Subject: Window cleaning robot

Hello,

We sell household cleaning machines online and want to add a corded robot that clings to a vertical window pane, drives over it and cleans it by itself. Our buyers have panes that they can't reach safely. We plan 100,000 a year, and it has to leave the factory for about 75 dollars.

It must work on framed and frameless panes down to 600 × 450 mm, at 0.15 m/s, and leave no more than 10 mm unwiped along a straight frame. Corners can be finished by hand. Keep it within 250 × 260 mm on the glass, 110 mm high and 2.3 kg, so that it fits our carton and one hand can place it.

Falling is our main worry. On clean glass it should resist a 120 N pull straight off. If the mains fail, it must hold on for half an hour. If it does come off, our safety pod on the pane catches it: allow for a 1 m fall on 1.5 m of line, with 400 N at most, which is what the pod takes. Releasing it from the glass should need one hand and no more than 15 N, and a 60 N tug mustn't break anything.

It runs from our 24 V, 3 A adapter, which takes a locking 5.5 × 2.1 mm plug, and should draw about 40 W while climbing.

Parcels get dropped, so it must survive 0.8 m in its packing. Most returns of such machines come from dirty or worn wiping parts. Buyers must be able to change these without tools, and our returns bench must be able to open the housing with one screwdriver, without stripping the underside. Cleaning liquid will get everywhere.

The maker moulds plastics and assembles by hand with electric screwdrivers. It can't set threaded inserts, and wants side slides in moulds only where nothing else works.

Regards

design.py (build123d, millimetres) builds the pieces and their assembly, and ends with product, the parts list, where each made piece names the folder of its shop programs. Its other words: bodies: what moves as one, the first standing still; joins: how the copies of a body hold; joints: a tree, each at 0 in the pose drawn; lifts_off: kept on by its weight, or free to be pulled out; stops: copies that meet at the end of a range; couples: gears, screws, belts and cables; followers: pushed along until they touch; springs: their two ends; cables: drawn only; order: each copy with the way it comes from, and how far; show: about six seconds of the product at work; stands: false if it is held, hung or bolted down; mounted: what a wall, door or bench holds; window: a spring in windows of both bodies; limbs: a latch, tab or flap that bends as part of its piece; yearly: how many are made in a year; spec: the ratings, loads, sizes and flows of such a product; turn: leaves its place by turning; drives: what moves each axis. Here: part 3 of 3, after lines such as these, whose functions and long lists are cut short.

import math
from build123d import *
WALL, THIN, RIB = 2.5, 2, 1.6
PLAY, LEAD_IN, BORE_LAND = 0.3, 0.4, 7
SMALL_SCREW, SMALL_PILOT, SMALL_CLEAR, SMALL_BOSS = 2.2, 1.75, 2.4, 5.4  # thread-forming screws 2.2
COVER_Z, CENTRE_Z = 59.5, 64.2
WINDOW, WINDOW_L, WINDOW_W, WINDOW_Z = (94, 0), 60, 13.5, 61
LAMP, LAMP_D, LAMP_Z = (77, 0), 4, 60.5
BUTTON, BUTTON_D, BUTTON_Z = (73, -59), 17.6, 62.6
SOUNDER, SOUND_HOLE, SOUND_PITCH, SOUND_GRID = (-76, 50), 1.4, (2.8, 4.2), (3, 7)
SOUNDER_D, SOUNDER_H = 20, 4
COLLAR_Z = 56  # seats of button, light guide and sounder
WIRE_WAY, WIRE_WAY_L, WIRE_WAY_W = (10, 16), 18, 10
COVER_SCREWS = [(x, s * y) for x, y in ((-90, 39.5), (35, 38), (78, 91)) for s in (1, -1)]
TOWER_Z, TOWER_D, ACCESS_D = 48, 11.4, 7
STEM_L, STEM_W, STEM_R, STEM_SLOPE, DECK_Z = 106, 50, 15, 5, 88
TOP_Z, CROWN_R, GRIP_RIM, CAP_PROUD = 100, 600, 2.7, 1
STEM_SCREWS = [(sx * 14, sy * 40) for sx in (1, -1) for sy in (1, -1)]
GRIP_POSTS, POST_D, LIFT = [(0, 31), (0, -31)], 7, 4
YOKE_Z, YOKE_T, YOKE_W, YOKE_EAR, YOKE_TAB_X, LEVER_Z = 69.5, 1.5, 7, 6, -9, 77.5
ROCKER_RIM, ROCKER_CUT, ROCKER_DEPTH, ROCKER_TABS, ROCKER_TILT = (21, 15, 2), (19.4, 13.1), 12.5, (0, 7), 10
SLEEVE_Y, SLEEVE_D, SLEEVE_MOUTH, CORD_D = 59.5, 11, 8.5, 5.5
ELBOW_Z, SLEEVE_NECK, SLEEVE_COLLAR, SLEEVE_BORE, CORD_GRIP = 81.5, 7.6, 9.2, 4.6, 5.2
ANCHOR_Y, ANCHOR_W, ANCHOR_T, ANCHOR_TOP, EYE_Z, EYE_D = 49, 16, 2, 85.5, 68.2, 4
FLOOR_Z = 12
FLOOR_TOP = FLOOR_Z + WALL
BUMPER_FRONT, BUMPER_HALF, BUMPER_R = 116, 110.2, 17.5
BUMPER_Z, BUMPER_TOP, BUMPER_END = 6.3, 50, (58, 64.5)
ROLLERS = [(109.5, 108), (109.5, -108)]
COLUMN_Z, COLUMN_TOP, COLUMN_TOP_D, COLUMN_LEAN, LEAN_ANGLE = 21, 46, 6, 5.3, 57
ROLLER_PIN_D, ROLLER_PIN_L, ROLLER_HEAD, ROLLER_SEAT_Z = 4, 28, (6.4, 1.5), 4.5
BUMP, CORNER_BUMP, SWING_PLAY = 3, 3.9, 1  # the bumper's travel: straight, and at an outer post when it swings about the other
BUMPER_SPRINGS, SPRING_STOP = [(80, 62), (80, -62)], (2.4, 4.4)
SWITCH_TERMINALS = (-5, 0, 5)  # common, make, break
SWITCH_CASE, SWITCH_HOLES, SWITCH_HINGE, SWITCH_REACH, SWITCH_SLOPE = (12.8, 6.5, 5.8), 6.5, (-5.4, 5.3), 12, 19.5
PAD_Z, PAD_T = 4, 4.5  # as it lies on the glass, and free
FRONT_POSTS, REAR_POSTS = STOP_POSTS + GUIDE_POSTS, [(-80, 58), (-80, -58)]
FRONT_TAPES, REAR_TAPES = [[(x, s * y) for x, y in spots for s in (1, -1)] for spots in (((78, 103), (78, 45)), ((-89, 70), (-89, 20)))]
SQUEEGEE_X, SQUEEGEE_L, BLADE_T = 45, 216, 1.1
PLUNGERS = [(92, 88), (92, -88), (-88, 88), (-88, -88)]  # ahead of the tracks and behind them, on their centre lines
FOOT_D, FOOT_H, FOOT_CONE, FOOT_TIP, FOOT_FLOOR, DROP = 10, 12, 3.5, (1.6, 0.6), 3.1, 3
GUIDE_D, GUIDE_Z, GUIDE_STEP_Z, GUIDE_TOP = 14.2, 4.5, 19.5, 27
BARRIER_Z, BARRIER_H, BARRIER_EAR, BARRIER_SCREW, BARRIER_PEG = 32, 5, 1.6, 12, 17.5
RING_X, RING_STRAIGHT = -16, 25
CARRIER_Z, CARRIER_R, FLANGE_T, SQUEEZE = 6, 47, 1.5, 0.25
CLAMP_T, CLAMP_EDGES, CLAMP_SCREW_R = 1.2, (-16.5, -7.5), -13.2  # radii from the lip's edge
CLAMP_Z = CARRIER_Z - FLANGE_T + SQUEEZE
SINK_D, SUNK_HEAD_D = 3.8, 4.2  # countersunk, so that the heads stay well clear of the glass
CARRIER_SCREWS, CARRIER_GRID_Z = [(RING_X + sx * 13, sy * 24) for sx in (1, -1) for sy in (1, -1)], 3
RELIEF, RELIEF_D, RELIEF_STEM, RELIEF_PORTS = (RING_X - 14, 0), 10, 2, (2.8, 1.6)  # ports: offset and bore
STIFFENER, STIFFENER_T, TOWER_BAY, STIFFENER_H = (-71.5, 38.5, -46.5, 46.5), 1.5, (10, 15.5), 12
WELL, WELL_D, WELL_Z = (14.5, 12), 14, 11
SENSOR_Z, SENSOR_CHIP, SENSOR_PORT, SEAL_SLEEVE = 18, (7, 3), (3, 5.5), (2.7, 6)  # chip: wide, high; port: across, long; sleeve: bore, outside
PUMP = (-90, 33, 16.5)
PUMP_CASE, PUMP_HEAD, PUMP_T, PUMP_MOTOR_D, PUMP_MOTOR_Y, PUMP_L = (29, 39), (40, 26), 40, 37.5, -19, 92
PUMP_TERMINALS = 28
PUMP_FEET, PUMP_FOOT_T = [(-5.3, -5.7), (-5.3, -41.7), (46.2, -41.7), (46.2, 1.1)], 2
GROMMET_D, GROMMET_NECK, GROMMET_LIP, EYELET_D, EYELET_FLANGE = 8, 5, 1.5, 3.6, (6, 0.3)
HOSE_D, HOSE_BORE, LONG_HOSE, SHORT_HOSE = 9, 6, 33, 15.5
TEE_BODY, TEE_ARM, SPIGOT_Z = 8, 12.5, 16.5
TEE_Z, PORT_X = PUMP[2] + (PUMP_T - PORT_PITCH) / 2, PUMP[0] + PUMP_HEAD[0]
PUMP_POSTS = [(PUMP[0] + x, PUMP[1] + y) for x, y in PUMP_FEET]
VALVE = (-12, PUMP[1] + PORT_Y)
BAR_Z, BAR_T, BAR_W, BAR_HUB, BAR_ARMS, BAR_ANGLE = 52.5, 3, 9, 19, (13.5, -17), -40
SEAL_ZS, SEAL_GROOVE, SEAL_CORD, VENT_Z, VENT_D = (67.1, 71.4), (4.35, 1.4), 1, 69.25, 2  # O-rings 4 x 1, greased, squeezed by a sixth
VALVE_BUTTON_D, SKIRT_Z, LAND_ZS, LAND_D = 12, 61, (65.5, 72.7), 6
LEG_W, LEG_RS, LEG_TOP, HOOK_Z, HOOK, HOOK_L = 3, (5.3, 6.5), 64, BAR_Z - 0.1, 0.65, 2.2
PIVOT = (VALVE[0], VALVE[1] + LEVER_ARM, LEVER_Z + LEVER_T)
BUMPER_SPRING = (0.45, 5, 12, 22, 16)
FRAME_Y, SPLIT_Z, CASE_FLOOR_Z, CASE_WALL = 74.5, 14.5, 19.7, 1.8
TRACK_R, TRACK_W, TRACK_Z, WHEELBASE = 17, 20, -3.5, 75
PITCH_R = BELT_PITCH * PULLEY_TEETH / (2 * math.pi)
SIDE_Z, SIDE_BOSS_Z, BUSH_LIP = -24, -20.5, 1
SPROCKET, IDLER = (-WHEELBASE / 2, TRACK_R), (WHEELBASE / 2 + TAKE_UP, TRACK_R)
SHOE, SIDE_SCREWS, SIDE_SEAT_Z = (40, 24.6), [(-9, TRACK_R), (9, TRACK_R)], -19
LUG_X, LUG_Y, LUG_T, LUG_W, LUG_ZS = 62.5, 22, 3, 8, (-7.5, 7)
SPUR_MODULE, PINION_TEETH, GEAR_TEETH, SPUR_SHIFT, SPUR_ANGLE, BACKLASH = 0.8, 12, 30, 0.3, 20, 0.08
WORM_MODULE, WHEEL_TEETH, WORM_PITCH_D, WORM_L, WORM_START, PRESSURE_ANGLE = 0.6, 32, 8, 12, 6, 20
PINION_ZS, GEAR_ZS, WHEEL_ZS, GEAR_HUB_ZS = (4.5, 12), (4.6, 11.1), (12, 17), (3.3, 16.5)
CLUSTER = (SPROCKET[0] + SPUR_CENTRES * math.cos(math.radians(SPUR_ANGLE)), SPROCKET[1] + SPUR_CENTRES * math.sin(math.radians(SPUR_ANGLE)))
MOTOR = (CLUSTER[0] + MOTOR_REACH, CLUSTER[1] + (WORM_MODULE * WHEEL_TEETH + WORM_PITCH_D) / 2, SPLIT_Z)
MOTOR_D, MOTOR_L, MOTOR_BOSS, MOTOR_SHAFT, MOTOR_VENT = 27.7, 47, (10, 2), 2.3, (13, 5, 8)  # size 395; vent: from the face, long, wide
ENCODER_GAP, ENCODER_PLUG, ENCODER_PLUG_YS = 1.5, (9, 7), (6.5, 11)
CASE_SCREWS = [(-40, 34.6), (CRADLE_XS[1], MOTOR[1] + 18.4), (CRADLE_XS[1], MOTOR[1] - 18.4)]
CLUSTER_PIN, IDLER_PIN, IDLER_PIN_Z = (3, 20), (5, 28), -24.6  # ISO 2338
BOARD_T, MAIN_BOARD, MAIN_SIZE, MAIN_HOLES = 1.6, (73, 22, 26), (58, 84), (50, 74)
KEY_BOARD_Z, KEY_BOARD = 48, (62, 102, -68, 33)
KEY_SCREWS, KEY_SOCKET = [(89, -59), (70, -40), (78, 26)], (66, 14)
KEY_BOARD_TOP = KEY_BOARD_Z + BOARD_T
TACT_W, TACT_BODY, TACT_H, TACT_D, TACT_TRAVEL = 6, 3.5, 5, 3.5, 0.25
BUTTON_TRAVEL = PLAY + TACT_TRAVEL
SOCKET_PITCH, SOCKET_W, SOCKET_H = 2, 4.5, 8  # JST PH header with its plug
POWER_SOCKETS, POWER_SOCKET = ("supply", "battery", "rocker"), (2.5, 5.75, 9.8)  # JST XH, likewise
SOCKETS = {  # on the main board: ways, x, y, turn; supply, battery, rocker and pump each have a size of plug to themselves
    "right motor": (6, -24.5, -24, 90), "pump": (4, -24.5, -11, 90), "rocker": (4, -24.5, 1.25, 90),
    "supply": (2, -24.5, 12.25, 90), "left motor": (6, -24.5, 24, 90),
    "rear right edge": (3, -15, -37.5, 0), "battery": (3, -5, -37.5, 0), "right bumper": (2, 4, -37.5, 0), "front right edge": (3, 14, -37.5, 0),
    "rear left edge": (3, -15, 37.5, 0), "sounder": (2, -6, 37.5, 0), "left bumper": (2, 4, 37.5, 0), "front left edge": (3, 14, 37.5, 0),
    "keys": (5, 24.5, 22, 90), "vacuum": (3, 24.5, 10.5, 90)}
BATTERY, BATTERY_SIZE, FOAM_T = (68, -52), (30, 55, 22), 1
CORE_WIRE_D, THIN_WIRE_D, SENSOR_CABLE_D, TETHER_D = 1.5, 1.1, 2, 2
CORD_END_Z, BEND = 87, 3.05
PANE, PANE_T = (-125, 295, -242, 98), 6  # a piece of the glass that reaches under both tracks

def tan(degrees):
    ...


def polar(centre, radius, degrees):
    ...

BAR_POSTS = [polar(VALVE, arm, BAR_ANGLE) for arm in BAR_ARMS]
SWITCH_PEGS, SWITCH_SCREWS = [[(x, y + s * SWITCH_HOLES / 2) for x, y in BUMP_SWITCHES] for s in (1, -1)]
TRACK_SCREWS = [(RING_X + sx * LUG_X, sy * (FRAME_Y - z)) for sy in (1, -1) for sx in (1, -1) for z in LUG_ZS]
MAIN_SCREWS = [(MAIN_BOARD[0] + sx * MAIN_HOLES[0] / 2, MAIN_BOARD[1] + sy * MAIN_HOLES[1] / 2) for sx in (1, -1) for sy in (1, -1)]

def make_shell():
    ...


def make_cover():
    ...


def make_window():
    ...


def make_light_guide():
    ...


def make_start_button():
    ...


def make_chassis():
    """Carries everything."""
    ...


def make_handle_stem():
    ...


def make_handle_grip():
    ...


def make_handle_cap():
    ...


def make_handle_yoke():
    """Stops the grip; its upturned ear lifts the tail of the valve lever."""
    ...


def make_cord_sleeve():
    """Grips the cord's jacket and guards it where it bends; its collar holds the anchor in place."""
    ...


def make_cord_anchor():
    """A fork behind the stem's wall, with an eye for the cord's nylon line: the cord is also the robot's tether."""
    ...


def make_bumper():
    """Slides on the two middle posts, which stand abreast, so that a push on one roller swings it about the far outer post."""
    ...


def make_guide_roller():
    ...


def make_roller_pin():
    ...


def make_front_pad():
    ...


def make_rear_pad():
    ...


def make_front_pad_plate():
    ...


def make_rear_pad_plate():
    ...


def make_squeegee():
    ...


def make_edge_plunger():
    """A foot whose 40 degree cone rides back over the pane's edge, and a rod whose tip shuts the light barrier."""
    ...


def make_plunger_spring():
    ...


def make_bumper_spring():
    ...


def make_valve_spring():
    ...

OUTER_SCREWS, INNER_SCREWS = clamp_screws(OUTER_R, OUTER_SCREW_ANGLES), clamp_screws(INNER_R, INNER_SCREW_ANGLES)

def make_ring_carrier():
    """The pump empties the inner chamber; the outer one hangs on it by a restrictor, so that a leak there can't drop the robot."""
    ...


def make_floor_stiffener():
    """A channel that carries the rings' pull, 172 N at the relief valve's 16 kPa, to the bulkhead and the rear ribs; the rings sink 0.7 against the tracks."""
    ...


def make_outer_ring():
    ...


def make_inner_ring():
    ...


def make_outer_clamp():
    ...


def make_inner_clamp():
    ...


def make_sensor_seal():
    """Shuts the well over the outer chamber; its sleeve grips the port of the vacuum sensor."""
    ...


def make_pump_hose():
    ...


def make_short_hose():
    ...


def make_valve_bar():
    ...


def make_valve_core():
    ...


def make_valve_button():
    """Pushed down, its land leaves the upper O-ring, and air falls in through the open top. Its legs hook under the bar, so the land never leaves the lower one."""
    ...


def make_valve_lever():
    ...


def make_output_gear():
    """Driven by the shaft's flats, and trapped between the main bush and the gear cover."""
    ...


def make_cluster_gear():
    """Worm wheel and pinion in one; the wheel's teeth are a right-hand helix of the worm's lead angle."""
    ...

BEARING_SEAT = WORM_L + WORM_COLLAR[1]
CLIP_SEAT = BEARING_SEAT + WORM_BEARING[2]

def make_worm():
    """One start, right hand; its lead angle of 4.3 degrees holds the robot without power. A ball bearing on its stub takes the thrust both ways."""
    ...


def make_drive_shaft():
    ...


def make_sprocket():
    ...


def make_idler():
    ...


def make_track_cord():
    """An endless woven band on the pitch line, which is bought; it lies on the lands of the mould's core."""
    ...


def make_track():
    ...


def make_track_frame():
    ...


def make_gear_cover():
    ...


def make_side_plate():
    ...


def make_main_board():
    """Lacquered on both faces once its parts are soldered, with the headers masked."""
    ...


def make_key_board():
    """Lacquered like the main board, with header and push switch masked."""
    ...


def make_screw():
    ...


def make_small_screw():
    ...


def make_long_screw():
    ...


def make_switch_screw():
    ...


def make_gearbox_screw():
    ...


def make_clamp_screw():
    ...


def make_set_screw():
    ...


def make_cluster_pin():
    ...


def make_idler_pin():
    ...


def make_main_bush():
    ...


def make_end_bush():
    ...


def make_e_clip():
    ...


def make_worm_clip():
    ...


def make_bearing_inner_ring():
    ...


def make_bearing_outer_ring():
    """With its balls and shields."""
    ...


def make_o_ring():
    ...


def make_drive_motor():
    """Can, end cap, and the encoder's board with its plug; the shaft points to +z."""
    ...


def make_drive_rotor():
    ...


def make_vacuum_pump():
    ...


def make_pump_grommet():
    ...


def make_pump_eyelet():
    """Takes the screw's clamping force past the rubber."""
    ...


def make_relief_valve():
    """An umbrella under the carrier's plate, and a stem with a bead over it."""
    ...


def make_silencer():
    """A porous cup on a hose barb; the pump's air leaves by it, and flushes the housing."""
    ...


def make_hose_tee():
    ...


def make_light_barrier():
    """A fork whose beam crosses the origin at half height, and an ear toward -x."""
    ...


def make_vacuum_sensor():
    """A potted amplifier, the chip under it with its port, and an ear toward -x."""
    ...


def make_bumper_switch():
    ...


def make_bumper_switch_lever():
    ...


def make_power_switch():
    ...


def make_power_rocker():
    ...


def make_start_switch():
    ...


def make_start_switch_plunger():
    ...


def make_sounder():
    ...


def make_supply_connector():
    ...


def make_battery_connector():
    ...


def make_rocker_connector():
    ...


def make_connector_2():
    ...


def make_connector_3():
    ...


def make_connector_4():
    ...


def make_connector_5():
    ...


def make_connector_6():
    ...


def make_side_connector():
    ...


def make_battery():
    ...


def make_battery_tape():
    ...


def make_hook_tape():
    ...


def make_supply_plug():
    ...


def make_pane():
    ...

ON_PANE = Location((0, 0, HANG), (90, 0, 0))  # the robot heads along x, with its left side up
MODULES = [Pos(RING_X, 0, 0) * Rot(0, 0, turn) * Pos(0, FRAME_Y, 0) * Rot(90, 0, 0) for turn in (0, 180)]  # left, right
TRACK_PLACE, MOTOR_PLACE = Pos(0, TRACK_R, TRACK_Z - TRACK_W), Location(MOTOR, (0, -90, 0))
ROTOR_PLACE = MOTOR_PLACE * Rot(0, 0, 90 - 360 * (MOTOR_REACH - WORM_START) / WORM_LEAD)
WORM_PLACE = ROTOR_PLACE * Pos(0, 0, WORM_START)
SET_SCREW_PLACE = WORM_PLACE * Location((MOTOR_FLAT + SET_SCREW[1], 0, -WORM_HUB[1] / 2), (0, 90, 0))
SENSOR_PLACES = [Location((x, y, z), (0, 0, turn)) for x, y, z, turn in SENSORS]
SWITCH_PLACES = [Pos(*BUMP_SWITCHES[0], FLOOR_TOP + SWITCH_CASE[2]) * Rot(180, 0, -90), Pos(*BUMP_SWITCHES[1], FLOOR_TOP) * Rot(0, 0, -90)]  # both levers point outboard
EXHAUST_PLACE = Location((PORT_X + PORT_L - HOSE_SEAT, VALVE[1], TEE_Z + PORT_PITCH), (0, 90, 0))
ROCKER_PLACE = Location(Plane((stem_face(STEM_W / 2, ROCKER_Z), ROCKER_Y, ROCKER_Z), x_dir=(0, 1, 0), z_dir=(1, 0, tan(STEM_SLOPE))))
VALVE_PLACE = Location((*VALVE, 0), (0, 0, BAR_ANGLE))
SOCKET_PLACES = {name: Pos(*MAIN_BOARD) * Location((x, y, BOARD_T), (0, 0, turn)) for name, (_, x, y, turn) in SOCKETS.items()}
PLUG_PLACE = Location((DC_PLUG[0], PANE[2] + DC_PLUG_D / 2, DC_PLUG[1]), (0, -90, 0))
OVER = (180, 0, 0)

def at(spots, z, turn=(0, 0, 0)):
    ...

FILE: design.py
def in_modules(*places):
    return [module * place for module in MODULES for place in places]


def put(part, places):
    return [ON_PANE * place * part for place in places]


def sockets(ways):
    return [place for name, place in SOCKET_PLACES.items() if SOCKETS[name][0] == ways and name not in POWER_SOCKETS]


if __name__ == "__main__":
    screw, small_screw, long_screw = make_screw(), make_small_screw(), make_long_screw()
    assembly = Compound(children=[
        ON_PANE * make_pane(),  # Pane-1
        ON_PANE * make_chassis(),  # Chassis-1
        ON_PANE * make_shell(),  # Shell-1
        ON_PANE * make_cover(),  # Cover-1
        *put(screw, at(COVER_SCREWS, TOWER_Z - THIN, OVER)),  # Cover screw
        ON_PANE * Pos(*WINDOW) * make_window(),  # Window-1
        ON_PANE * Pos(*LAMP) * make_light_guide(),  # Light guide-1
        ON_PANE * Pos(*BUTTON) * make_start_button(),  # Start button-1
        ON_PANE * Pos(0, 0, KEY_BOARD_Z) * make_key_board(),  # Key board-1
        ON_PANE * Pos(*BUTTON, KEY_BOARD_TOP) * make_start_switch(),  # Start switch-1
        ON_PANE * Pos(*BUTTON, KEY_BOARD_TOP) * make_start_switch_plunger(),  # Start switch plunger-1
        ON_PANE * Pos(*KEY_SOCKET, KEY_BOARD_TOP) * make_side_connector(),  # Side connector-1
        *put(small_screw, at(KEY_SCREWS, KEY_BOARD_Z, OVER)),  # Key board screw
        ON_PANE * Pos(*SOUNDER, COLLAR_Z) * make_sounder(),  # Sounder-1
        ON_PANE * make_handle_stem(),  # Handle stem-1
        *put(screw, at(STEM_SCREWS, CENTRE_Z - WALL, OVER)),  # Stem screw
        ON_PANE * make_handle_grip(),  # Handle grip-1
        ON_PANE * make_handle_cap(),  # Handle cap-1
        ON_PANE * Pos(0, 0, YOKE_Z - YOKE_T) * make_handle_yoke(),  # Handle yoke-1
        *put(screw, at(GRIP_POSTS, YOKE_Z - YOKE_T, OVER)),  # Yoke screw
        ON_PANE * ROCKER_PLACE * make_power_switch(),  # Power switch-1
        ON_PANE * ROCKER_PLACE * Location((0, 0, ROCKER_RIM[2] / 2), (0, -ROCKER_TILT, 0)) * make_power_rocker(),  # Power rocker-1
        ON_PANE * Pos(0, SLEEVE_Y, ELBOW_Z) * make_cord_sleeve(),  # Cord sleeve-1
        ON_PANE * Location((0, ANCHOR_Y, CENTRE_Z), (90, 0, 0)) * make_cord_anchor(),  # Cord anchor-1
        ON_PANE * PLUG_PLACE * make_supply_plug(),  # Supply plug-1
        ON_PANE * make_bumper(),  # Bumper-1
        *put(make_guide_roller(), at(ROLLERS, 0)),  # Guide roller
        *put(make_roller_pin(), at(ROLLERS, ROLLER_SEAT_Z - PLAY)),  # Roller pin
        *put(make_bumper_spring(), at(BUMPER_SPRINGS, (BUMPER_Z + FLOOR_Z - PLAY) / 2, (0, 90, 0))),  # Bumper spring
        *put(make_bumper_switch(), SWITCH_PLACES),  # Bumper switch
        *put(make_bumper_switch_lever(), SWITCH_PLACES),  # Bumper switch lever
        *put(make_switch_screw(), at(SWITCH_SCREWS, FLOOR_TOP + SWITCH_CASE[2])),  # Switch screw
        ON_PANE * make_front_pad_plate(),  # Front pad plate-1
        ON_PANE * make_rear_pad_plate(),  # Rear pad plate-1
        *put(screw, at(FRONT_POSTS + REAR_POSTS, FLOOR_Z - THIN, OVER)),  # Pad plate screw
        *put(make_hook_tape(), at(FRONT_TAPES + REAR_TAPES, PAD_Z)),  # Hook tape
        ON_PANE * Pos(0, 0, PAD_Z - PAD_T) * make_front_pad(),  # Front pad-1
        ON_PANE * Pos(0, 0, PAD_Z - PAD_T) * make_rear_pad(),  # Rear pad-1
        ON_PANE * Pos(SQUEEGEE_X, 0) * make_squeegee(),  # Squeegee-1
        *put(make_edge_plunger(), at(PLUNGERS, 0)),  # Edge plunger
        *put(make_plunger_spring(), at(PLUNGERS, FOOT_FLOOR)),  # Plunger spring
        *put(make_e_clip(), at(PLUNGERS[:2], GUIDE_TOP + DROP) + at(PLUNGERS[2:], GUIDE_TOP + DROP, (0, 0, 180))),  # Plunger clip
        *put(make_light_barrier(), SENSOR_PLACES[:4]),  # Light barrier
        ON_PANE * SENSOR_PLACES[4] * make_vacuum_sensor(),  # Vacuum sensor-1
        *put(small_screw, [place * Pos(-BARRIER_SCREW, 0, BARRIER_EAR) for place in SENSOR_PLACES]),  # Barrier screw
        ON_PANE * make_ring_carrier(),  # Ring carrier-1
        ON_PANE * make_outer_ring(),  # Outer suction ring-1

        ON_PANE * make_inner_ring(),  # Inner suction ring-1
        ON_PANE * Location((0, 0, CLAMP_Z), OVER) * make_outer_clamp(),  # Outer clamp-1
        ON_PANE * Location((0, 0, CLAMP_Z), OVER) * make_inner_clamp(),  # Inner clamp-1
        *put(make_clamp_screw(), at(OUTER_SCREWS + INNER_SCREWS, CLAMP_Z - CLAMP_T - (SUNK_HEAD_D - SINK_D) / 2, OVER)),  # Clamp screw
        ON_PANE * Pos(*WELL) * make_sensor_seal(),  # Sensor seal-1
        ON_PANE * Pos(*RELIEF, CARRIER_Z) * make_relief_valve(),  # Relief valve-1
        ON_PANE * Pos(0, 0, FLOOR_TOP) * make_floor_stiffener(),  # Floor stiffener-1
        *put(long_screw, at(CARRIER_SCREWS, FLOOR_TOP + STIFFENER_T)),  # Carrier screw
        ON_PANE * Pos(*PUMP) * make_vacuum_pump(),  # Vacuum pump-1
        *put(make_pump_grommet(), at(PUMP_POSTS, PUMP[2])),  # Pump grommet
        *put(make_pump_eyelet(), at(PUMP_POSTS[:3], PUMP[2] - GROMMET_LIP)),  # Pump eyelet
        *put(long_screw, at(PUMP_POSTS[:3], PUMP[2] + PUMP_FOOT_T + GROMMET_LIP)),  # Pump screw
        ON_PANE * EXHAUST_PLACE * Pos(0, 0, SHORT_HOSE) * make_silencer(),  # Silencer-1
        ON_PANE * Location((PORT_X + 1, VALVE[1], TEE_Z), (0, 90, 0)) * make_pump_hose(),  # Pump hose-1
        ON_PANE * Pos(*VALVE, TEE_Z) * make_hose_tee(),  # Hose tee-1
        *put(make_short_hose(), [Pos(*VALVE, TEE_Z - TEE_BODY / 2 - SHORT_HOSE), Pos(*VALVE, TEE_Z + TEE_BODY / 2), EXHAUST_PLACE]),  # Short hose
        ON_PANE * VALVE_PLACE * make_valve_bar(),  # Valve bar-1
        ON_PANE * VALVE_PLACE * make_valve_core(),  # Valve core-1
        *put(make_o_ring(), [Pos(*VALVE, z) for z in SEAL_ZS]),  # Valve seal
        ON_PANE * Pos(*VALVE, BAR_Z + BAR_T) * make_valve_spring(),  # Valve spring-1
        ON_PANE * VALVE_PLACE * make_valve_button(),  # Valve button-1
        ON_PANE * Pos(*PIVOT) * make_valve_lever(),  # Valve lever-1
        *put(screw, at(BAR_POSTS, BAR_Z + BAR_T)),  # Valve screw
        *put(make_track_frame(), MODULES),  # Track frame
        *put(make_gear_cover(), MODULES),  # Gear cover
        *put(make_gearbox_screw(), in_modules(*at(CASE_SCREWS, SPLIT_Z + THIN))),  # Gearbox screw
        *put(make_side_plate(), MODULES),  # Side plate
        *put(screw, in_modules(*at(SIDE_SCREWS, SIDE_SEAT_Z - THIN, OVER))),  # Side plate screw
        *put(make_drive_motor(), in_modules(MOTOR_PLACE)),  # Drive motor
        *put(make_drive_rotor(), in_modules(ROTOR_PLACE)),  # Drive rotor
        *put(make_worm(), in_modules(WORM_PLACE)),  # Worm
        *put(make_set_screw(), in_modules(SET_SCREW_PLACE)),  # Set screw
        *put(make_bearing_inner_ring(), in_modules(WORM_PLACE * Pos(0, 0, BEARING_SEAT))),  # Bearing inner ring
        *put(make_bearing_outer_ring(), in_modules(WORM_PLACE * Pos(0, 0, BEARING_SEAT))),  # Bearing outer ring
        *put(make_worm_clip(), in_modules(WORM_PLACE * Location((0, 0, CLIP_SEAT), (0, 0, 180)))),  # Worm clip
        *put(make_cluster_gear(), in_modules(Pos(*CLUSTER))),  # Cluster gear
        *put(make_cluster_pin(), in_modules(Pos(*CLUSTER))),  # Cluster pin
        *put(make_output_gear(), in_modules(Pos(*SPROCKET))),  # Output gear
        *put(make_drive_shaft(), in_modules(Pos(*SPROCKET))),  # Drive shaft
        *put(make_main_bush(), in_modules(Pos(*SPROCKET, -THIN))),  # Main bush
        *put(make_end_bush(), in_modules(Pos(*SPROCKET, SIDE_Z - THIN + BUSH_LIP))),  # End bush
        *put(make_sprocket(), in_modules(Pos(*SPROCKET))),  # Sprocket
        *put(make_idler(), in_modules(Pos(*IDLER))),  # Idler
        *put(make_idler_pin(), in_modules(Pos(*IDLER, IDLER_PIN_Z))),  # Idler pin
        *put(make_track(), in_modules(TRACK_PLACE)),  # Track
        *put(make_track_cord(), in_modules(TRACK_PLACE)),  # Track cord
        *put(screw, at(TRACK_SCREWS, LUG_Y + LUG_T)),  # Module screw
        ON_PANE * Pos(*MAIN_BOARD) * make_main_board(),  # Main board-1
        *put(small_screw, at(MAIN_SCREWS, MAIN_BOARD[2] + BOARD_T)),  # Main board screw
        ON_PANE * SOCKET_PLACES["supply"] * make_supply_connector(),  # Supply connector-1
        ON_PANE * SOCKET_PLACES["battery"] * make_battery_connector(),  # Battery connector-1
        ON_PANE * SOCKET_PLACES["rocker"] * make_rocker_connector(),  # Rocker connector-1
        *put(make_connector_2(), sockets(2)),  # Connector 2-way
        *put(make_connector_3(), sockets(3)),  # Connector 3-way
        *put(make_connector_4(), sockets(4)),  # Connector 4-way
        *put(make_connector_5(), sockets(5)),  # Connector 5-way
        *put(make_connector_6(), sockets(6)),  # Connector 6-way
        ON_PANE * Pos(*BATTERY, FLOOR_TOP) * make_battery_tape(),  # Battery tape-1
        ON_PANE * Pos(*BATTERY, FLOOR_TOP + FOAM_T) * make_battery(),  # Battery-1
    ])


# The product


def spot(*place):
    """A point of the robot's frame, in the shop's."""
    return list((ON_PANE * Pos(*place)).position)


def way(x, y, z):
    return [x, -z, y]


def copies(name, *numbers):
    return [f"{name}-{k}" for k in numbers or range(1, COUNTS.get(name, 1) + 1)]


def made(name, material, finish, **more):
    return {name: {"folder": name.lower().replace(" ", "_"), "material": material, "finish": finish, **more}}


def unit(name, material, finish, grams, **more):
    return {"bought": name, "material": material, "finish": finish, "grams": grams, **more}


def step(direction, travel, *names):
    return {"put": [c for name in names for c in ([name] if name[-1].isdigit() or name[0] == "@" else copies(name))], "from": direction, "travel": travel}


def first(*names):
    return {"put": list(names)}


ABOVE, BELOW, AHEAD, LEFT = way(0, 0, 1), way(0, 0, -1), way(1, 0, 0), way(0, 1, 0)
GREY, SILVER, DARK, WHITE = "#a3a3a1 plastic", "#cfd0d4 paint", "#2b2b2e plastic", "white plastic"
SIDES = ("left", "right")
CORNERS = ("front left", "front right", "rear left", "rear right")
TAPE_ENDS = ["Front"] * len(FRONT_TAPES) + ["Rear"] * len(REAR_TAPES)
SCREWS = {"Cover screw": 6, "Stem screw": 4, "Yoke screw": 2, "Pad plate screw": 6, "Valve screw": 2, "Side plate screw": 4, "Module screw": 8}
SMALL_SCREWS = {"Key board screw": 3, "Barrier screw": 5, "Main board screw": 4}
PAIRS = ("Guide roller", "Roller pin", "Bumper spring", "Bumper switch", "Bumper switch lever", "Valve seal", "Track frame", "Gear cover", "Side plate", "Drive motor",
         "Drive rotor", "Worm", "Set screw", "Cluster gear", "Cluster pin", "Output gear", "Drive shaft", "Main bush", "End bush", "Sprocket", "Idler", "Idler pin", "Track",
         "Track cord", "Bearing inner ring", "Bearing outer ring", "Worm clip")
PH_CONNECTORS = {f"Connector {ways}-way": len(sockets(ways)) for ways in range(2, 7)}
XH_CONNECTORS = {f"{name.capitalize()} connector": SOCKETS[name][0] for name in POWER_SOCKETS}
CONNECTORS = {**PH_CONNECTORS, **dict.fromkeys(XH_CONNECTORS, 1)}
COUNTS = {**SCREWS, **SMALL_SCREWS, **CONNECTORS, **dict.fromkeys(PAIRS, 2), **dict.fromkeys(("Edge plunger", "Plunger spring", "Plunger clip", "Pump grommet", "Carrier screw"), 4),
          "Hook tape": 8, "Clamp screw": 14, "Light barrier": 4, "Short hose": 3, "Gearbox screw": 6, "Pump screw": 3, "Pump eyelet": 3, "Switch screw": 2}
MOTOR_NAME = "brushed DC motor 395, 24 V, 0.015 N m at 8000 rpm, with Hall encoder on a lacquered board"
ROCKER_NAME = "snap-in on/off switch with plated bezel 21 x 15 and rocker, 250 V 6 A"
MICROSWITCH_NAME = "subminiature microswitch with lever, 13 x 6, 3 A"
GEAR_GREASE = "synthetic grease with PTFE for plastic gears, NLGI 2, 1.5 g in each gear case"
SEAL_GREASE = "silicone grease, a film"
TACT_NAME = "surface-mount push switch 6 x 6, 5 high, 1.6 N, 12 V 50 mA"

PIECES = {
    **made("Chassis", "PC-ABS", GREY), **made("Shell", "ABS", GREY), **made("Cover", "ABS", SILVER),
    **made("Window", "PC", "#0b0b0e plastic"), **made("Light guide", "PC", "#3f7dff plastic"), **made("Start button", "ABS", "chrome"),
    **made("Handle stem", "ABS", "#47474b plastic"), **made("Handle grip", "ABS", GREY, grease=SEAL_GREASE), **made("Handle cap", "ABS", "#bcbdc0 paint"),
    **made("Handle yoke", "galvanised steel DX51D", "zinc steel"), **made("Cord sleeve", "TPU", GREY), **made("Cord anchor", "stainless steel 304", "stainless steel"),
    **made("Bumper", "ABS", GREY), **made("Guide roller", "acetal (POM)", "#9a9795 plastic"), **made("Roller pin", "stainless steel 304", "stainless steel"),
    **made("Front pad plate", "ABS", "#55595e plastic"), **made("Rear pad plate", "ABS", "#55595e plastic"),
    **made("Front pad", "fabric", "#1d1d20 fabric"), **made("Rear pad", "fabric", "#1d1d20 fabric"),  # microfibre on a loop backing
    **made("Squeegee", "silicone", "#c9c9bd rubber"), **made("Edge plunger", "acetal (POM)", DARK),
    **made("Plunger spring", "stainless steel 304", "stainless steel"), **made("Bumper spring", "stainless steel 304", "stainless steel"),
    **made("Valve spring", "stainless steel 304", "stainless steel"),
    **made("Ring carrier", "PA6-GF30", "#4a4f55 plastic"), **made("Outer suction ring", "silicone", "#34373b rubber"), **made("Inner suction ring", "silicone", "#34373b rubber"),
    **made("Floor stiffener", "galvanised steel DX51D", "zinc steel"),
    **made("Outer clamp", "stainless steel 304", "stainless steel"), **made("Inner clamp", "stainless steel 304", "stainless steel"),
    **made("Sensor seal", "silicone", "black rubber"), **made("Pump hose", "silicone", "#e4e4dc rubber"), **made("Short hose", "silicone", "#e4e4dc rubber"),
    **made("Valve bar", "acetal (POM)", WHITE), **made("Valve core", "brass C360", "brass"), **made("Valve button", "acetal (POM)", WHITE), **made("Valve lever", "acetal (POM)", WHITE),
    **made("Track frame", "PA6-GF30", DARK), **made("Gear cover", "PA6-GF30", DARK), **made("Side plate", "PA6-GF30", DARK),
    **made("Worm", "brass C360", "brass", grease=GEAR_GREASE), **made("Cluster gear", "acetal (POM)", WHITE, grease=GEAR_GREASE),
    **made("Output gear", "sintered steel", "blackened steel"),
    **made("Drive shaft", "stainless steel 303", "stainless steel"), **made("Sprocket", "acetal (POM)", WHITE), **made("Idler", "acetal (POM)", WHITE),
    **made("Track", "rubber EPDM", "#7d838c rubber"), **made("Main board", "FR4", "green"), **made("Key board", "FR4", "green"),
    "Pane": {"bought": "window pane, 6 mm float glass", "material": "glass", "finish": "clear", "prop": True},
    "Drive motor": unit(MOTOR_NAME, "steel", "zinc steel", 105), "Drive rotor": unit(MOTOR_NAME, "steel", "steel", 3),
    "Vacuum pump": unit("diaphragm vacuum pump with brushed motor, 12 V 10 W, 11 l/min, -75 kPa", "nylon", "#3a3a3c plastic", 305),
    "Pump grommet": unit("anti-vibration grommet for a 5 mm hole in a 2 mm foot", "rubber NBR", "black rubber", 0.2),
    "Pump eyelet": unit("flanged brass spacer 3.6 x 3 x 5", "brass", "brass", 0.2),
    "Relief valve": unit("silicone umbrella valve, 10 across, opens at 16 kPa", "silicone", "#c8502d rubber", 0.1),
    "Track cord": unit("endless woven polyester band 240 x 16 x 0.8", "polyester fabric", "#d8d4c4 fabric", 3),
    "Silencer": unit("air silencer of porous polyethylene, 11 across, with a barb for 6 mm hose", "HDPE", WHITE, 0.7),
    "Hose tee": unit("barbed hose tee for 6 mm hose", "acetal (POM)", WHITE, 1.4),
    "Valve seal": unit("O-ring 4 x 1 NBR, greased", "rubber NBR", "black rubber", 0.02, grease=SEAL_GREASE),
    "Light barrier": unit("slotted photo interrupter 3.3 V, 5 mm gap, with three leads", "PC", "black plastic", 1.2),
    "Vacuum sensor": unit("piezoresistive vacuum sensor, 0 to -40 kPa, 3.3 V, linear output, with a 3 mm port and three leads", "PBT", "black plastic", 1.5),
    "Bumper switch": unit(MICROSWITCH_NAME, "pbt", "black plastic", 0.5), "Bumper switch lever": unit(MICROSWITCH_NAME, "stainless steel 301", "stainless steel", 0.1),
    "Power switch": unit(ROCKER_NAME, "pa66", "chrome", 2.8), "Power rocker": unit(ROCKER_NAME, "pa66", "black plastic", 0.9),
    "Start switch": unit(TACT_NAME, "pa6", "black plastic", 0.25), "Start switch plunger": unit(TACT_NAME, "pom", "grey plastic", 0.03),
    "Sounder": unit("mylar speaker, 20 across and 4 high, 32 ohm 0.25 W", "steel", "zinc steel", 2.5),
    "Battery": unit("lithium-ion pack 4S, 14.8 V, 650 mAh, with protection board and thermistor, in a sleeve sealed up to its leads", "lithium polymer", "#2f5fb3 plastic", 70),
    "Battery tape": unit("double-sided foam tape 1 mm", "foam", "black", 0.3),
    "Hook tape": unit("hook-and-loop tape 20 mm, the hook side self-adhesive, the loop side sewn on", "nylon fabric", "black", 0.5),
    "Supply plug": unit("locking DC plug 5.5 x 2.1, 24 V 3 A, moulded on the cord", "PVC", GREY, 7),
    "Side connector": unit("JST PH side-entry header 5-way with keyed plug, 2 A", "nylon", WHITE, 0.5),
    **{name: unit(f"JST PH header {name[-5:]} with keyed plug, 2 A", "nylon", WHITE, 0.4) for name in PH_CONNECTORS},
    **{name: unit(f"JST XH header {ways}-way with keyed plug, 3 A", "nylon", WHITE, 0.3 * ways) for name, ways in XH_CONNECTORS.items()},
    "Main bush": unit("sintered bronze bush 5 x 9 x 5", "sintered bronze", "bronze", 1.5), "End bush": unit("sintered bronze bush 3 x 6 x 4", "sintered bronze", "bronze", 0.6),
    "Cluster pin": {"bought": "ISO2338 3x20"}, "Idler pin": {"bought": "ISO2338 5x28", "finish": "stainless steel"}, "Plunger clip": {"bought": "DIN6799 2.3"},
    "Bearing inner ring": {"bought": "BEARING 684"}, "Bearing outer ring": {"bought": "BEARING 684"}, "Worm clip": {"bought": "DIN6799 3.2"},
    "Set screw": {"bought": "ISO4026 M2x3"},  # on the motor shaft's flat, with thread locker
    "Clamp screw": unit("countersunk thread-forming screw 2.2 x 6.5", "stainless steel 304", "stainless steel", 0.2,
                        threads=[{"male": True, "d": SMALL_SCREW, "pitch": -1, "from": [0, 0, -1.1], "to": [0, 0, -6.5]}]),
    "Gearbox screw": {"bought": "TAPPING 2.2x9.5"}, "Pump screw": {"bought": "TAPPING 2.9x11"}, "Carrier screw": {"bought": "TAPPING 2.9x11"},
    "Switch screw": {"bought": "TAPPING 1.7x9.5"},
    **{name: {"bought": "TAPPING 2.9x9.5"} for name in SCREWS}, **{name: {"bought": "TAPPING 2.2x6.5"} for name in SMALL_SCREWS},
}

WINDOW_PIECES = ["Pane-1", "Supply plug-1"]
MOVING = {
    "handle": ["Handle grip-1", "Handle cap-1", "Handle yoke-1", *copies("Yoke screw")], "valve lever": ["Valve lever-1"], "vent valve": ["Valve button-1"],
    "bumper": ["Bumper-1", *copies("Roller pin")], "start button": ["Start button-1"], "start switch": ["Start switch plunger-1"], "power rocker": ["Power rocker-1"],
    **{f"{corner} plunger": [f"Edge plunger-{k}", f"Plunger clip-{k}"] for k, corner in enumerate(CORNERS, 1)},
    **{f"{side} {body}": [f"{name}-{k}" for name in names] for k, side in enumerate(SIDES, 1) for body, names in (
        ("track", ("Sprocket", "Drive shaft", "Output gear")), ("idler", ("Idler",)), ("cluster", ("Cluster gear",)), ("rotor", ("Drive rotor", "Worm", "Set screw", "Bearing inner ring", "Worm clip")),
        ("roller", ("Guide roller",)), ("bumper switch", ("Bumper switch lever",)))},
}
FIXED = [c for name in PIECES for c in copies(name) if c not in WINDOW_PIECES and not any(c in body for body in MOVING.values())]


def joint(name, kind, place, axis, on="robot", **more):
    return {"name": name, "type": kind, "on": on, "moves": name, "at": spot(*place), "axis": axis, **more}


def module_joints(k, side):
    def on_frame(*place):
        return (MODULES[k] * Pos(*place)).position

    return [joint(f"{side} track", "hinge", on_frame(*SPROCKET, 0), LEFT), joint(f"{side} idler", "hinge", on_frame(*IDLER, TRACK_Z - TRACK_W / 2), LEFT),
            joint(f"{side} cluster", "hinge", on_frame(*CLUSTER, PINION_ZS[1]), LEFT), joint(f"{side} rotor", "hinge", on_frame(*MOTOR), AHEAD),
            joint(f"{side} roller", "hinge", (*ROLLERS[k], COLUMN_Z / 2), ABOVE, on="bumper"),
            joint(f"{side} bumper switch", "hinge", (SWITCH_PLACES[k] * Pos(*SWITCH_HINGE, SWITCH_CASE[2] / 2)).position, (ABOVE, BELOW)[k], range=[0, SWITCH_SLOPE - 1])]


def module_couples(k, side):
    return [{"follows": f"{side} cluster", "drive": f"{side} track", "ratio": -GEAR_TEETH / PINION_TEETH, "between": [f"Cluster gear-{k}", f"Output gear-{k}"]},
            {"follows": f"{side} rotor", "drive": f"{side} cluster", "ratio": -WHEEL_TEETH, "between": [f"Worm-{k}", f"Cluster gear-{k}"]},
            {"follows": f"{side} idler", "drive": f"{side} track", "between": [f"Idler-{k}", f"Sprocket-{k}"], "belt": f"Track-{k}"}]


def module_joins(k):
    return [[f"{a}-{k}", f"{b}-{k}", "press"] for a, b in (
        ("Main bush", "Track frame"), ("Cluster pin", "Track frame"), ("Idler pin", "Track frame"), ("End bush", "Side plate"),
        ("Sprocket", "Drive shaft"), ("Bearing inner ring", "Worm"))] + [
        [f"Track-{k}", f"Track cord-{k}", "overmould"], [f"Worm clip-{k}", f"Worm-{k}", "snap"]]


def module_order(k, side):
    inboard, outboard = (way(0, -1, 0), LEFT) if k == 1 else (LEFT, way(0, -1, 0))
    shaft_end, over_flat = way(-1 if k == 1 else 1, 0, 0), way(*Plane(MODULES[k - 1] * SET_SCREW_PLACE).z_dir)
    return [{"group": f"{side} motor", "steps": [first(f"Drive motor-{k}", f"Drive rotor-{k}"), step(shaft_end, 20, f"Worm-{k}"), step(over_flat, 8, f"Set screw-{k}"),
                                                step(shaft_end, 8, f"Bearing inner ring-{k}", f"Bearing outer ring-{k}"), step(over_flat, 8, f"Worm clip-{k}")]},
            {"group": f"{side} side plate", "steps": [first(f"Side plate-{k}"), step(inboard, 10, f"End bush-{k}")]},
            {"group": f"{side} track", "steps": [first(f"Track cord-{k}"), step(outboard, 20, f"Track-{k}")]},  # this happens in the mould
            {"group": f"{side} module", "steps": [
                first(f"Track frame-{k}"), step(inboard, 25, f"Main bush-{k}", f"Cluster pin-{k}"), step(outboard, 50, f"Idler pin-{k}", f"Drive shaft-{k}"),
                step(inboard, 20, f"Output gear-{k}"), step(inboard, 20, f"Cluster gear-{k}"), step(inboard, 35, f"@{side} motor"), step(inboard, 20, f"Gear cover-{k}"),  # grease first
                step(inboard, 30, *copies("Gearbox screw", 3 * k - 2, 3 * k - 1, 3 * k)), step(outboard, 30, f"Sprocket-{k}", f"Idler-{k}"), step(outboard, 30, f"@{side} track"),
                step(outboard, 15, f"@{side} side plate"), step(outboard, 20, *copies("Side plate screw", 2 * k - 1, 2 * k))]}]


def wire(d, colour, corners):
    """A cable inside the robot, straight from corner to corner and bent round each at a little over three diameters."""
    points = [Vector(corner) for corner in corners]
    legs = [(b - a).normalized() for a, b in zip(points, points[1:])]
    through = [(points[0], legs[0])]
    for corner, before, after in zip(points[1:], legs, legs[1:]):
        reach = BEND * d * tan(before.get_angle(after) / 2)
        through += [(corner - before * reach, before), (corner + after * reach, after)]
    through.append((points[-1], legs[-1]))
    return {"d": d, "finish": f"{colour} plastic", "through": [["robot", spot(*point), way(*heading)] for point, heading in through]}


def lead(d, colour, socket, z, *corners, pole=0):
    """From a part, by the corners and at height z, down into its plug on the main board."""
    pitch, _, high = POWER_SOCKET if socket in POWER_SOCKETS else (SOCKET_PITCH, SOCKET_W, SOCKET_H)
    x, y, top = (SOCKET_PLACES[socket] * Pos(pole * pitch / 2, 0, high)).position
    return wire(d, colour, [(*corner, z)[:3] for corner in corners] + [(x, y, z), (x, y, top)])


def place_of(place, *point):
    return tuple((place * Pos(*point)).position)


def harness(socket, core_d, poles, plug, *corners):
    """Two supply cores under a signal cable, all by the same way."""
    return [lead(d, colour, socket, plug[2] + rise, plug[:2], *corners, pole=pole)
            for d, colour, rise, pole in zip((core_d, core_d, SENSOR_CABLE_D), ("red", "black", "grey"), (-core_d - 0.2, -0.2, 1.5), poles)]


def motor_harness(k, side, poles, *corners):
    plug = place_of(MODULES[k] * MOTOR_PLACE, 0, sum(ENCODER_PLUG_YS) / 2, -MOTOR_L - ENCODER_GAP - BOARD_T - ENCODER_PLUG[0])
    return harness(f"{side} motor", 1.3, poles, plug, *corners)


def sensor_cable(k, socket, z, *corners):
    x, y, top = place_of(SENSOR_PLACES[k], -6, 0, BARRIER_H)
    return lead(SENSOR_CABLE_D, "black", socket, z, (x, y, top), (x, y), *corners)


def two_wires(pole, colour):
    """One core of each pair; pole is -1 for the plus and 1 for the return. Those from the handle lie in a loop, so that the cover lifts for unplugging."""
    tab = place_of(ROCKER_PLACE, ROCKER_TABS[pole > 0], -2.4, -ROCKER_DEPTH - 4)
    pump = (PUMP[0] + PUMP_L, PUMP[1] + PUMP_MOTOR_Y + pole * PUMP_TERMINALS / 2, PUMP[2] + PUMP_T / 2)
    sounder = (SOUNDER[0] - pole * 2, SOUNDER[1], COLLAR_Z - SOUNDER_H)
    left, right = [place_of(place, *terminal) for place, terminal in zip(SWITCH_PLACES, (
        (SWITCH_TERMINALS[pole < 0], -4.9, SWITCH_CASE[2] / 2), (SWITCH_TERMINALS[pole < 0], -4, SWITCH_CASE[2] / 2 + 0.6)))]
    elbow, down, level = (pole * 0.9, SLEEVE_Y - 0.4), WIRE_WAY[1] + WIRE_WAY_L / 2 + pole, ELBOW_Z + 0.7
    return [
        lead(CORE_WIRE_D, colour, "supply", 53, (*elbow, CORD_END_Z), (*elbow, level), (elbow[0], 41.5 + pole / 2, level), (8.5 + pole, 34.5 + pole / 2, level),
             (WIRE_WAY[0] + pole, down, level), (WIRE_WAY[0] + pole, down), (20 + pole, -20 + pole), (37 - pole, -20 + pole), (37 - pole, 29.5 + pole), pole=pole),
        lead(CORE_WIRE_D, colour, "rocker", 48, tab, tab[:2], (18 + pole, -20 + pole), (33 - pole, -20 + pole), (33 - pole, 22.5 + pole), pole=pole),
        lead(CORE_WIRE_D, colour, "pump", 41.5, pump, (pump[0] + 8, *pump[1:]), (28, 13 + pole), pole=pole),
        lead(THIN_WIRE_D, colour, "sounder", 47.5, sounder, sounder[:2], (sounder[0], 89 + pole), (67 + pole, 89 + pole), pole=pole),
        lead(THIN_WIRE_D, colour, "left bumper", 40, left, (77 + pole, *left[1:]), (77 + pole, 69, left[2]), (77 + pole, 69), pole=pole),
        lead(THIN_WIRE_D, colour, "right bumper", 40, right, right[:2], pole=pole)]


KEY_PLUG = (KEY_SOCKET[0] - 6, KEY_SOCKET[1], KEY_BOARD_TOP + SOCKET_W / 2)
VACUUM_WAY = [(WELL[0], WELL[1] - 6, SENSOR_Z + BARRIER_H), (WELL[0], WELL[1] - 6, 29.8), (31, 5, 29.8), (31, 5), (50, 17), (85, 17)]
CORD = {"d": CORD_D, "finish": "#77777a rubber", "through": [
    ["robot", spot(0, SLEEVE_Y, CORD_END_Z), way(0, 0, 1)], ["robot", spot(0, SLEEVE_Y, TOP_Z - 3), way(0, 0, 1)], ["robot", spot(-7, 41, 117), way(-0.3, -0.95, 0.1)],
    ["window", spot(-62, -120, 112), way(-0.45, -0.9, -0.05)], ["window", spot(-93, -205, 100), way(-0.2, -0.97, -0.1)], ["window", spot(*place_of(PLUG_PLACE, 0, 0, 0)), way(-1, 0, 0)]]}
TETHER = wire(TETHER_D, "yellow", [(0, y, z) for y, z in (  # the cord's core of braided nylon, 1.2 kN, knotted through the anchor's eye
    (SLEEVE_Y + 1.2, CORD_END_Z), (SLEEVE_Y + 1.2, ELBOW_Z - 1), (38.8, ELBOW_Z - 1), (38.8, EYE_Z), (ANCHOR_Y, EYE_Z))])
CABLES = [
    CORD, TETHER, *two_wires(-1, "red"), *two_wires(1, "black"),
    *motor_harness(0, "left", (-3, -5, 2), (39, 60)), *motor_harness(1, "right", (-5, -3, 2), (-73.5, -60), (-73.5, -81), (48.5, -81)),
    sensor_cable(0, "front left edge", 44), sensor_cable(1, "front right edge", 44),
    sensor_cable(2, "rear left edge", 44, (-76, 83), (50, 83)), sensor_cable(3, "rear right edge", 44, (-76, -86), (58, -86)),
    *[lead(THIN_WIRE_D, colour, "vacuum", 44.5 + pole * 0.6, *[(x, y + pole * 0.6, *z) for x, y, *z in VACUUM_WAY], pole=pole) for pole, colour in ((-2, "red"), (0, "white"), (2, "black"))],
    *[lead(CORE_WIRE_D, colour, "battery", 43, (BATTERY[0] + pole, -30, FLOOR_TOP + FOAM_T + BATTERY_SIZE[2]), (BATTERY[0] + pole, -30), pole=pole)
      for pole, colour in ((-2, "red"), (0, "black"), (2, "white"))],
    *harness("keys", THIN_WIRE_D, (-4, -2, 2), KEY_PLUG, (53, KEY_PLUG[1]), (53, 44)),
]

TRACK_TURN = math.degrees(1 / PITCH_R)  # of a sprocket, for a millimetre of way
RUN, RETREAT = PANE[1] - PLUNGERS[0][0] + FOOT_D, 50
ABOUT_TURN = math.pi * (FRAME_Y - TRACK_Z + TRACK_W / 2)  # each track's way while the robot turns round


def drive_to(travel, turn, left, right, seconds):
    return {"move": {"travel.slide": travel, "travel.turn": turn, "left track": left * TRACK_TURN, "right track": right * TRACK_TURN}, "seconds": seconds}


product = {
    "name": "Window cleaning robot",
    "yearly": 100000,
    "pieces": PIECES,
    "bodies": {"window": WINDOW_PIECES, "robot": FIXED, **MOVING},
    "joins": [
        *module_joins(1), *module_joins(2),
        ["Handle cap-1", "Handle grip-1", "weld"], ["Power switch-1", "Handle stem-1", "snap"], ["Cord sleeve-1", "Handle stem-1", "snap"],
        ["Sounder-1", "Cover-1", "glue"], ["Start switch-1", "Key board-1", "solder"], ["Side connector-1", "Key board-1", "solder"],
        *[[c, "Main board-1", "solder"] for name in CONNECTORS for c in copies(name)],  # only the headers are soldered, and the plugs pull out of them
        *[[c, "Bumper-1", "press"] for c in copies("Roller pin")],
        *[[f"Plunger clip-{k}", f"Edge plunger-{k}", "snap"] for k in range(1, 5)], *[[c, "Vacuum pump-1", "snap"] for c in copies("Pump grommet")],
        *[[c, f"Pump grommet-{k}", "press"] for k, c in enumerate(copies("Pump eyelet"), 1)], ["Relief valve-1", "Ring carrier-1", "snap"],
        # hook side and loop side are drawn as one piece; they part when a pad is pulled off for washing
        *[[f"Hook tape-{k}", f"{end} pad plate-1", "glue"] for k, end in enumerate(TAPE_ENDS, 1)], *[[f"{end} pad-1", f"Hook tape-{k}", "sew"] for k, end in enumerate(TAPE_ENDS, 1)],
        ["Squeegee-1", "Chassis-1", "snap"], ["Battery tape-1", "Chassis-1", "glue"], ["Battery-1", "Battery tape-1", "glue"],
        ["Short hose-3", "Vacuum pump-1", "press"], ["Silencer-1", "Short hose-3", "press"], ["Pump hose-1", "Vacuum pump-1", "press"], ["Pump hose-1", "Hose tee-1", "press"],
        ["Short hose-1", "Hose tee-1", "press"], ["Short hose-2", "Hose tee-1", "press"], ["Short hose-1", "Ring carrier-1", "press"], ["Short hose-2", "Valve core-1", "press"],
        ["Valve core-1", "Valve bar-1", "press"],
    ],
    "joints": [
        # the robot goes anywhere on the pane, guided by its tracks alone; suction, not weight, keeps it on until the handle vents the rings
        {"name": "travel", "type": "turn-slide", "on": "window", "moves": "robot", "at": spot(RING_X, 0, 0), "axis": AHEAD, "about": ABOVE,
         "range": {"slide": [-RETREAT, RUN], "turn": [-180, 180]}, "lifts_off": True},
        *module_joints(0, "left"), *module_joints(1, "right"),
        joint("bumper", "slide", (BUMPER_FRONT, 0, BUMPER_Z), way(-1, 0, 0), range=[0, BUMP]),
        # the pane keeps each plunger in; one drops wherever it passes an edge
        *[joint(f"{corner} plunger", "slide", (*place, GUIDE_TOP), BELOW, range=[0, DROP], after={"travel.slide": RUN if place[0] > 0 else -RETREAT})
          for corner, place in zip(CORNERS, PLUNGERS)],
        joint("handle", "slide", (0, 0, DECK_Z), ABOVE, range=[0, LIFT], holds_by="hand"),  # the valve's spring draws it back through the lever
        joint("valve lever", "hinge", PIVOT, AHEAD, range=[0, 20]),
        joint("vent valve", "slide", (*VALVE, VENT_Z), BELOW, range=[0, LIFT]),
        joint("start button", "slide", (*BUTTON, BUTTON_Z), BELOW, range=[0, BUTTON_TRAVEL], holds_by="hand"),  # the switch's spring returns it, up to its play
        joint("start switch", "slide", (*BUTTON, KEY_BOARD_TOP + TACT_H), BELOW, range=[0, TACT_TRAVEL]),
        joint("power rocker", "hinge", (ROCKER_PLACE * Pos(0, 0, ROCKER_RIM[2] / 2)).position, way(*Plane(ROCKER_PLACE).y_dir), range=[0, 2 * ROCKER_TILT],
              holds_by=["Power rocker-1", "Power switch-1"]),
    ],
    "stops": [{"joint": "handle", "at": 0, "between": ["Handle grip-1", "Handle stem-1"]}, {"joint": "handle", "at": LIFT, "between": ["Handle yoke-1", "Handle stem-1"]},
              *[{"joint": "bumper", "at": end, "between": ["Bumper-1", "Front pad plate-1"]} for end in (0, BUMP)]],
    "couples": [*module_couples(1, "left"), *module_couples(2, "right")],
    "followers": [
        {"joint": "valve lever", "between": ["Valve lever-1", "Handle yoke-1"], "toward": -1},
        {"joint": "vent valve", "between": ["Valve button-1", "Valve lever-1"], "toward": -1},
        {"joint": "start switch", "between": ["Start switch plunger-1", "Start button-1"], "toward": -1},
        *[{"joint": f"{side} bumper switch", "between": [f"Bumper switch lever-{k}", "Bumper-1"], "toward": -1} for k, side in enumerate(SIDES, 1)],
    ],
    # the legs of the valve button bend in while their hooks snap through the bar
    "limbs": [{"name": f"valve hook {k}", "of": "Valve button-1", "box": [[-LEG_W, min(0, side * VALVE_BUTTON_D), HOOK_Z - 2 * HOOK_L], [LEG_W, max(0, side * VALVE_BUTTON_D), SKIRT_Z - PLAY]],
               "at": spot(*place_of(VALVE_PLACE, 0, side * sum(LEG_RS) / 2, SKIRT_Z)), "axis": way(*polar((0, 0), -side, BAR_ANGLE), 0), "range": [0, 4]} for k, side in enumerate((1, -1), 1)],

    "springs": [
        {"copy": "Valve spring-1", "from": ["robot", spot(*VALVE, BAR_Z + BAR_T)], "to": ["vent valve", spot(*VALVE, LAND_ZS[0])]},
        *[{"copy": f"Bumper spring-{k}", "from": ["robot", spot(x, y, (BUMPER_Z + FLOOR_Z - PLAY) / 2)], "to": ["bumper", spot(x + BUMPER_SPRING[4], y, (BUMPER_Z + FLOOR_Z - PLAY) / 2)]}
          for k, (x, y) in enumerate(BUMPER_SPRINGS, 1)],
        *[{"copy": f"Plunger spring-{k}", "from": [f"{corner} plunger", spot(*place, FOOT_FLOOR)], "to": ["robot", spot(*place, GUIDE_STEP_Z)]}
          for k, (corner, place) in enumerate(zip(CORNERS, PLUNGERS), 1)],
    ],
    # 0.015 N m through 80 : 1 at an efficiency of 0.37, greased; the driver's current limit sets the peak, and the worm holds without a brake.
    # Climbing asks 35 N, or 0.25 N m a track: 20 for the weight, 4 for the coated lips, 3 for the squeegee, 7 for the pads, 1 for the plungers. The tracks bear about 105 N.
    # Each mesh then loses 4 W, but only for the short climbs between lanes that run across the pane: about 2 W on the mean, into air that the pump renews
    "drives": [{"joint": f"{side} track", "by": [f"Drive motor-{k}", f"Drive rotor-{k}"], "rated": 0.44, "peak": 0.7, "speed": 600} for k, side in enumerate(SIDES, 1)],
    # Rails: 24 V 3 A from the mains adapter (1.7 A while climbing, 2.8 A at most), by the cord, its two cores and a 3 A fuse;
    # 14.8 V 1 A from the battery, by two wires, the thermistor's and a 3 A fuse;
    # the higher of the two passes the rocker switch (two wires) and feeds both bridges, 12 V 1 A (TPS5430), and from that 3.3 V 0.12 A (AMS1117).
    # The charger (CN3704, 0.29 A to 16.8 V, full in about 3 h) hangs on the mains before the rocker switch.
    # Track motors, 1.1 A at most, and only on the mains: a DRV8870 and two wires each. Their Hall encoders: 3.3 V and timer inputs, by a four-core cable each.
    # Pump, 0.85 A: 12 V and a low-side MOSFET, two wires. Sounder: a transistor, two wires. Bumper switches: inputs, two wires each.
    # Four edge barriers: 3.3 V and an input each, by three-core cables. All must see light before the robot is set on the glass, or it won't start.
    # Backwards the robot drives at 0.05 m/s at most, since the rear barriers see an edge only 15 mm before the outer ring reaches it.
    # Vacuum sensor: 3.3 V and an analogue input, by three wires. Under 10 kPa the robot backs away and sounds; it would slide at about 6.
    # Start switch, lamp and infrared receiver: two wires and a three-core cable to the key board.
    # The rocker switch cuts every drive; the start button stops the tracks and leaves the pump running.
    # The cord is drawn short; its adapter, the safety pod that holds its nylon core to the pane and the remote control are left out
    "cables": CABLES,
    "order": [
        *module_order(1, "left"), *module_order(2, "right"),
        {"group": "suction rings", "steps": [
            first("Ring carrier-1"), step(BELOW, 10, "Outer suction ring", "Inner suction ring"), step(BELOW, 10, "Outer clamp", "Inner clamp"), step(BELOW, 15, "Clamp screw"),
            step(ABOVE, 10, "Sensor seal"), step(BELOW, 10, "Relief valve")]},
        {"group": "pump", "steps": [
            first("Vacuum pump-1"), step(BELOW, 10, "Pump grommet"), step(BELOW, 10, "Pump eyelet"), step(AHEAD, 15, "Pump hose"), step(AHEAD, 15, "Short hose-3"), step(AHEAD, 15, "Silencer"), step(AHEAD, 15, "Hose tee"),
            step(BELOW, 12, "Short hose-1"), step(ABOVE, 12, "Short hose-2")]},
        {"group": "valve", "steps": [
            first("Valve bar-1"), step(BELOW, 25, "Valve core"), step(ABOVE, 10, "Valve seal-1"), step(ABOVE, 10, "Valve seal-2"), step(ABOVE, 20, "Valve spring"), step(ABOVE, 25, "Valve button")]},
        {"group": "main board", "steps": [first("Main board-1"), step(ABOVE, 10, *CONNECTORS)]},
        {"group": "key board", "steps": [first("Key board-1"), step(ABOVE, 10, "Start switch", "Start switch plunger"), step(ABOVE, 10, "Side connector")]},
        {"group": "grip", "steps": [first("Handle grip-1"), step(ABOVE, 12, "Handle cap")]},
        {"group": "handle", "steps": [
            first("Handle stem-1"), step(way(1, 0, tan(STEM_SLOPE)), 25, "Power switch", "Power rocker"), step(LEFT, 10, "Cord sleeve"), step(BELOW, 25, "Cord anchor"), step(ABOVE, 25, "@grip"),
            step(BELOW, 25, "Valve lever"), step(BELOW, 20, "Handle yoke"), step(BELOW, 25, "Yoke screw")]},
        {"group": "cover", "steps": [
            first("Cover-1"), step(ABOVE, 20, "@handle"), step(BELOW, 25, "Stem screw"), step(BELOW, 15, "Window", "Light guide", "Start button", "Sounder"),
            step(BELOW, 15, "@key board"), step(BELOW, 12, "Key board screw")]},
        {"group": "bumper", "steps": [first("Bumper-1"), step(BELOW, 20, "Guide roller"), step(BELOW, 35, "Roller pin")]},
        first("Chassis-1"),
        step(BELOW, 25, "Plunger spring"), step(BELOW, 40, "Edge plunger"), step(way(-1, 0, 0), 7, *copies("Plunger clip", 1, 2)), step(AHEAD, 7, *copies("Plunger clip", 3, 4)),
        step(BELOW, 25, "@suction rings"), step(ABOVE, 45, "Floor stiffener"), step(ABOVE, 50, "Carrier screw"),
        step(ABOVE, 60, "@left module"), step(ABOVE, 60, "@right module"), step(ABOVE, 45, "Module screw"), step(ABOVE, 40, "Light barrier", "Vacuum sensor"), step(ABOVE, 45, "Barrier screw"),
        step(ABOVE, 55, "@pump"), step(ABOVE, 50, "Pump screw"), step(ABOVE, 20, "@valve"), step(ABOVE, 15, "Valve screw"),
        step(ABOVE, 45, "Bumper switch-1", "Bumper switch lever-1"), step(ABOVE, 45, "Bumper switch-2", "Bumper switch lever-2"), step(ABOVE, 45, "Switch screw"),
        step(ABOVE, 45, "Battery tape"), step(ABOVE, 45, "Battery"), step(ABOVE, 35, "@main board"), step(ABOVE, 35, "Main board screw"),
        step(ABOVE, 70, "Shell"), step(ABOVE, 35, "@cover"), step(BELOW, 60, "Cover screw"),
        step(BELOW, 55, "@bumper"), step(BELOW, 15, "Bumper spring"), step(BELOW, 15, "Front pad plate", "Rear pad plate"), step(BELOW, 25, "Pad plate screw"),
        step(BELOW, 10, "Hook tape"), step(BELOW, 10, "Front pad", "Rear pad"), step(BELOW, 15, "Squeegee"),
        step(way(-1, 0, 0), 20, "Supply plug"), step(BELOW, 20, "Pane"),
    ],
    "show": [
        {"move": {"start button": BUTTON_TRAVEL}, "seconds": 0.2}, {"move": {"start button": 0}, "light": True, "seconds": 0.2},
        drive_to(RUN, 0, RUN, RUN, 1.6),
        *[{"move": {f"{corner} plunger": drop for corner in CORNERS[:2]}, "seconds": 0.15} for drop in (DROP, 0)],  # they find the pane's edge
        drive_to(RUN - RETREAT, 0, RUN - RETREAT, RUN - RETREAT, 1),
        drive_to(RUN - RETREAT, -180, RUN - RETREAT + ABOUT_TURN, RUN - RETREAT - ABOUT_TURN, 2),
        drive_to(RETREAT, -180, 2 * RUN - 3 * RETREAT + ABOUT_TURN, 2 * RUN - 3 * RETREAT - ABOUT_TURN, 1.2),
        {"move": {"bumper": BUMP}, "seconds": 0.2}, {"move": {"bumper": 0}, "seconds": 0.2}, {"move": {"handle": LIFT}, "seconds": 0.4},
    ],
    "stands": False,
    "mounted": ["Pane-1"],
    "spec": {
        "grams": 2000, "volts": 24, "watts": 40, "run_hours": 0.5,  # the battery only keeps the pump running when the mains fail
        "loads": [{"on": "Ring carrier-1", "newtons": 172, "way": BELOW}, {"on": "Handle grip-1", "newtons": 60, "way": ABOVE}, {"on": "Cord anchor-1", "newtons": 400, "way": LEFT}],  # a fall of 1 m on 1.5 m of cord
        "work": [{"drive": "handle", "by": "hand", "out": "vent valve", "travel": LIFT - PLAY}],
        # the pressure is a vacuum, which the relief valve limits
        "flows": [{"of": "air", "bar": 0.16, "in": spot(*VALVE, LAND_ZS[1] + 2), "out": spot(*VALVE, CARRIER_Z + 1), "open": {"handle": LIFT}, "shut": {"handle": 0}, "bore": 2}],
    },
}
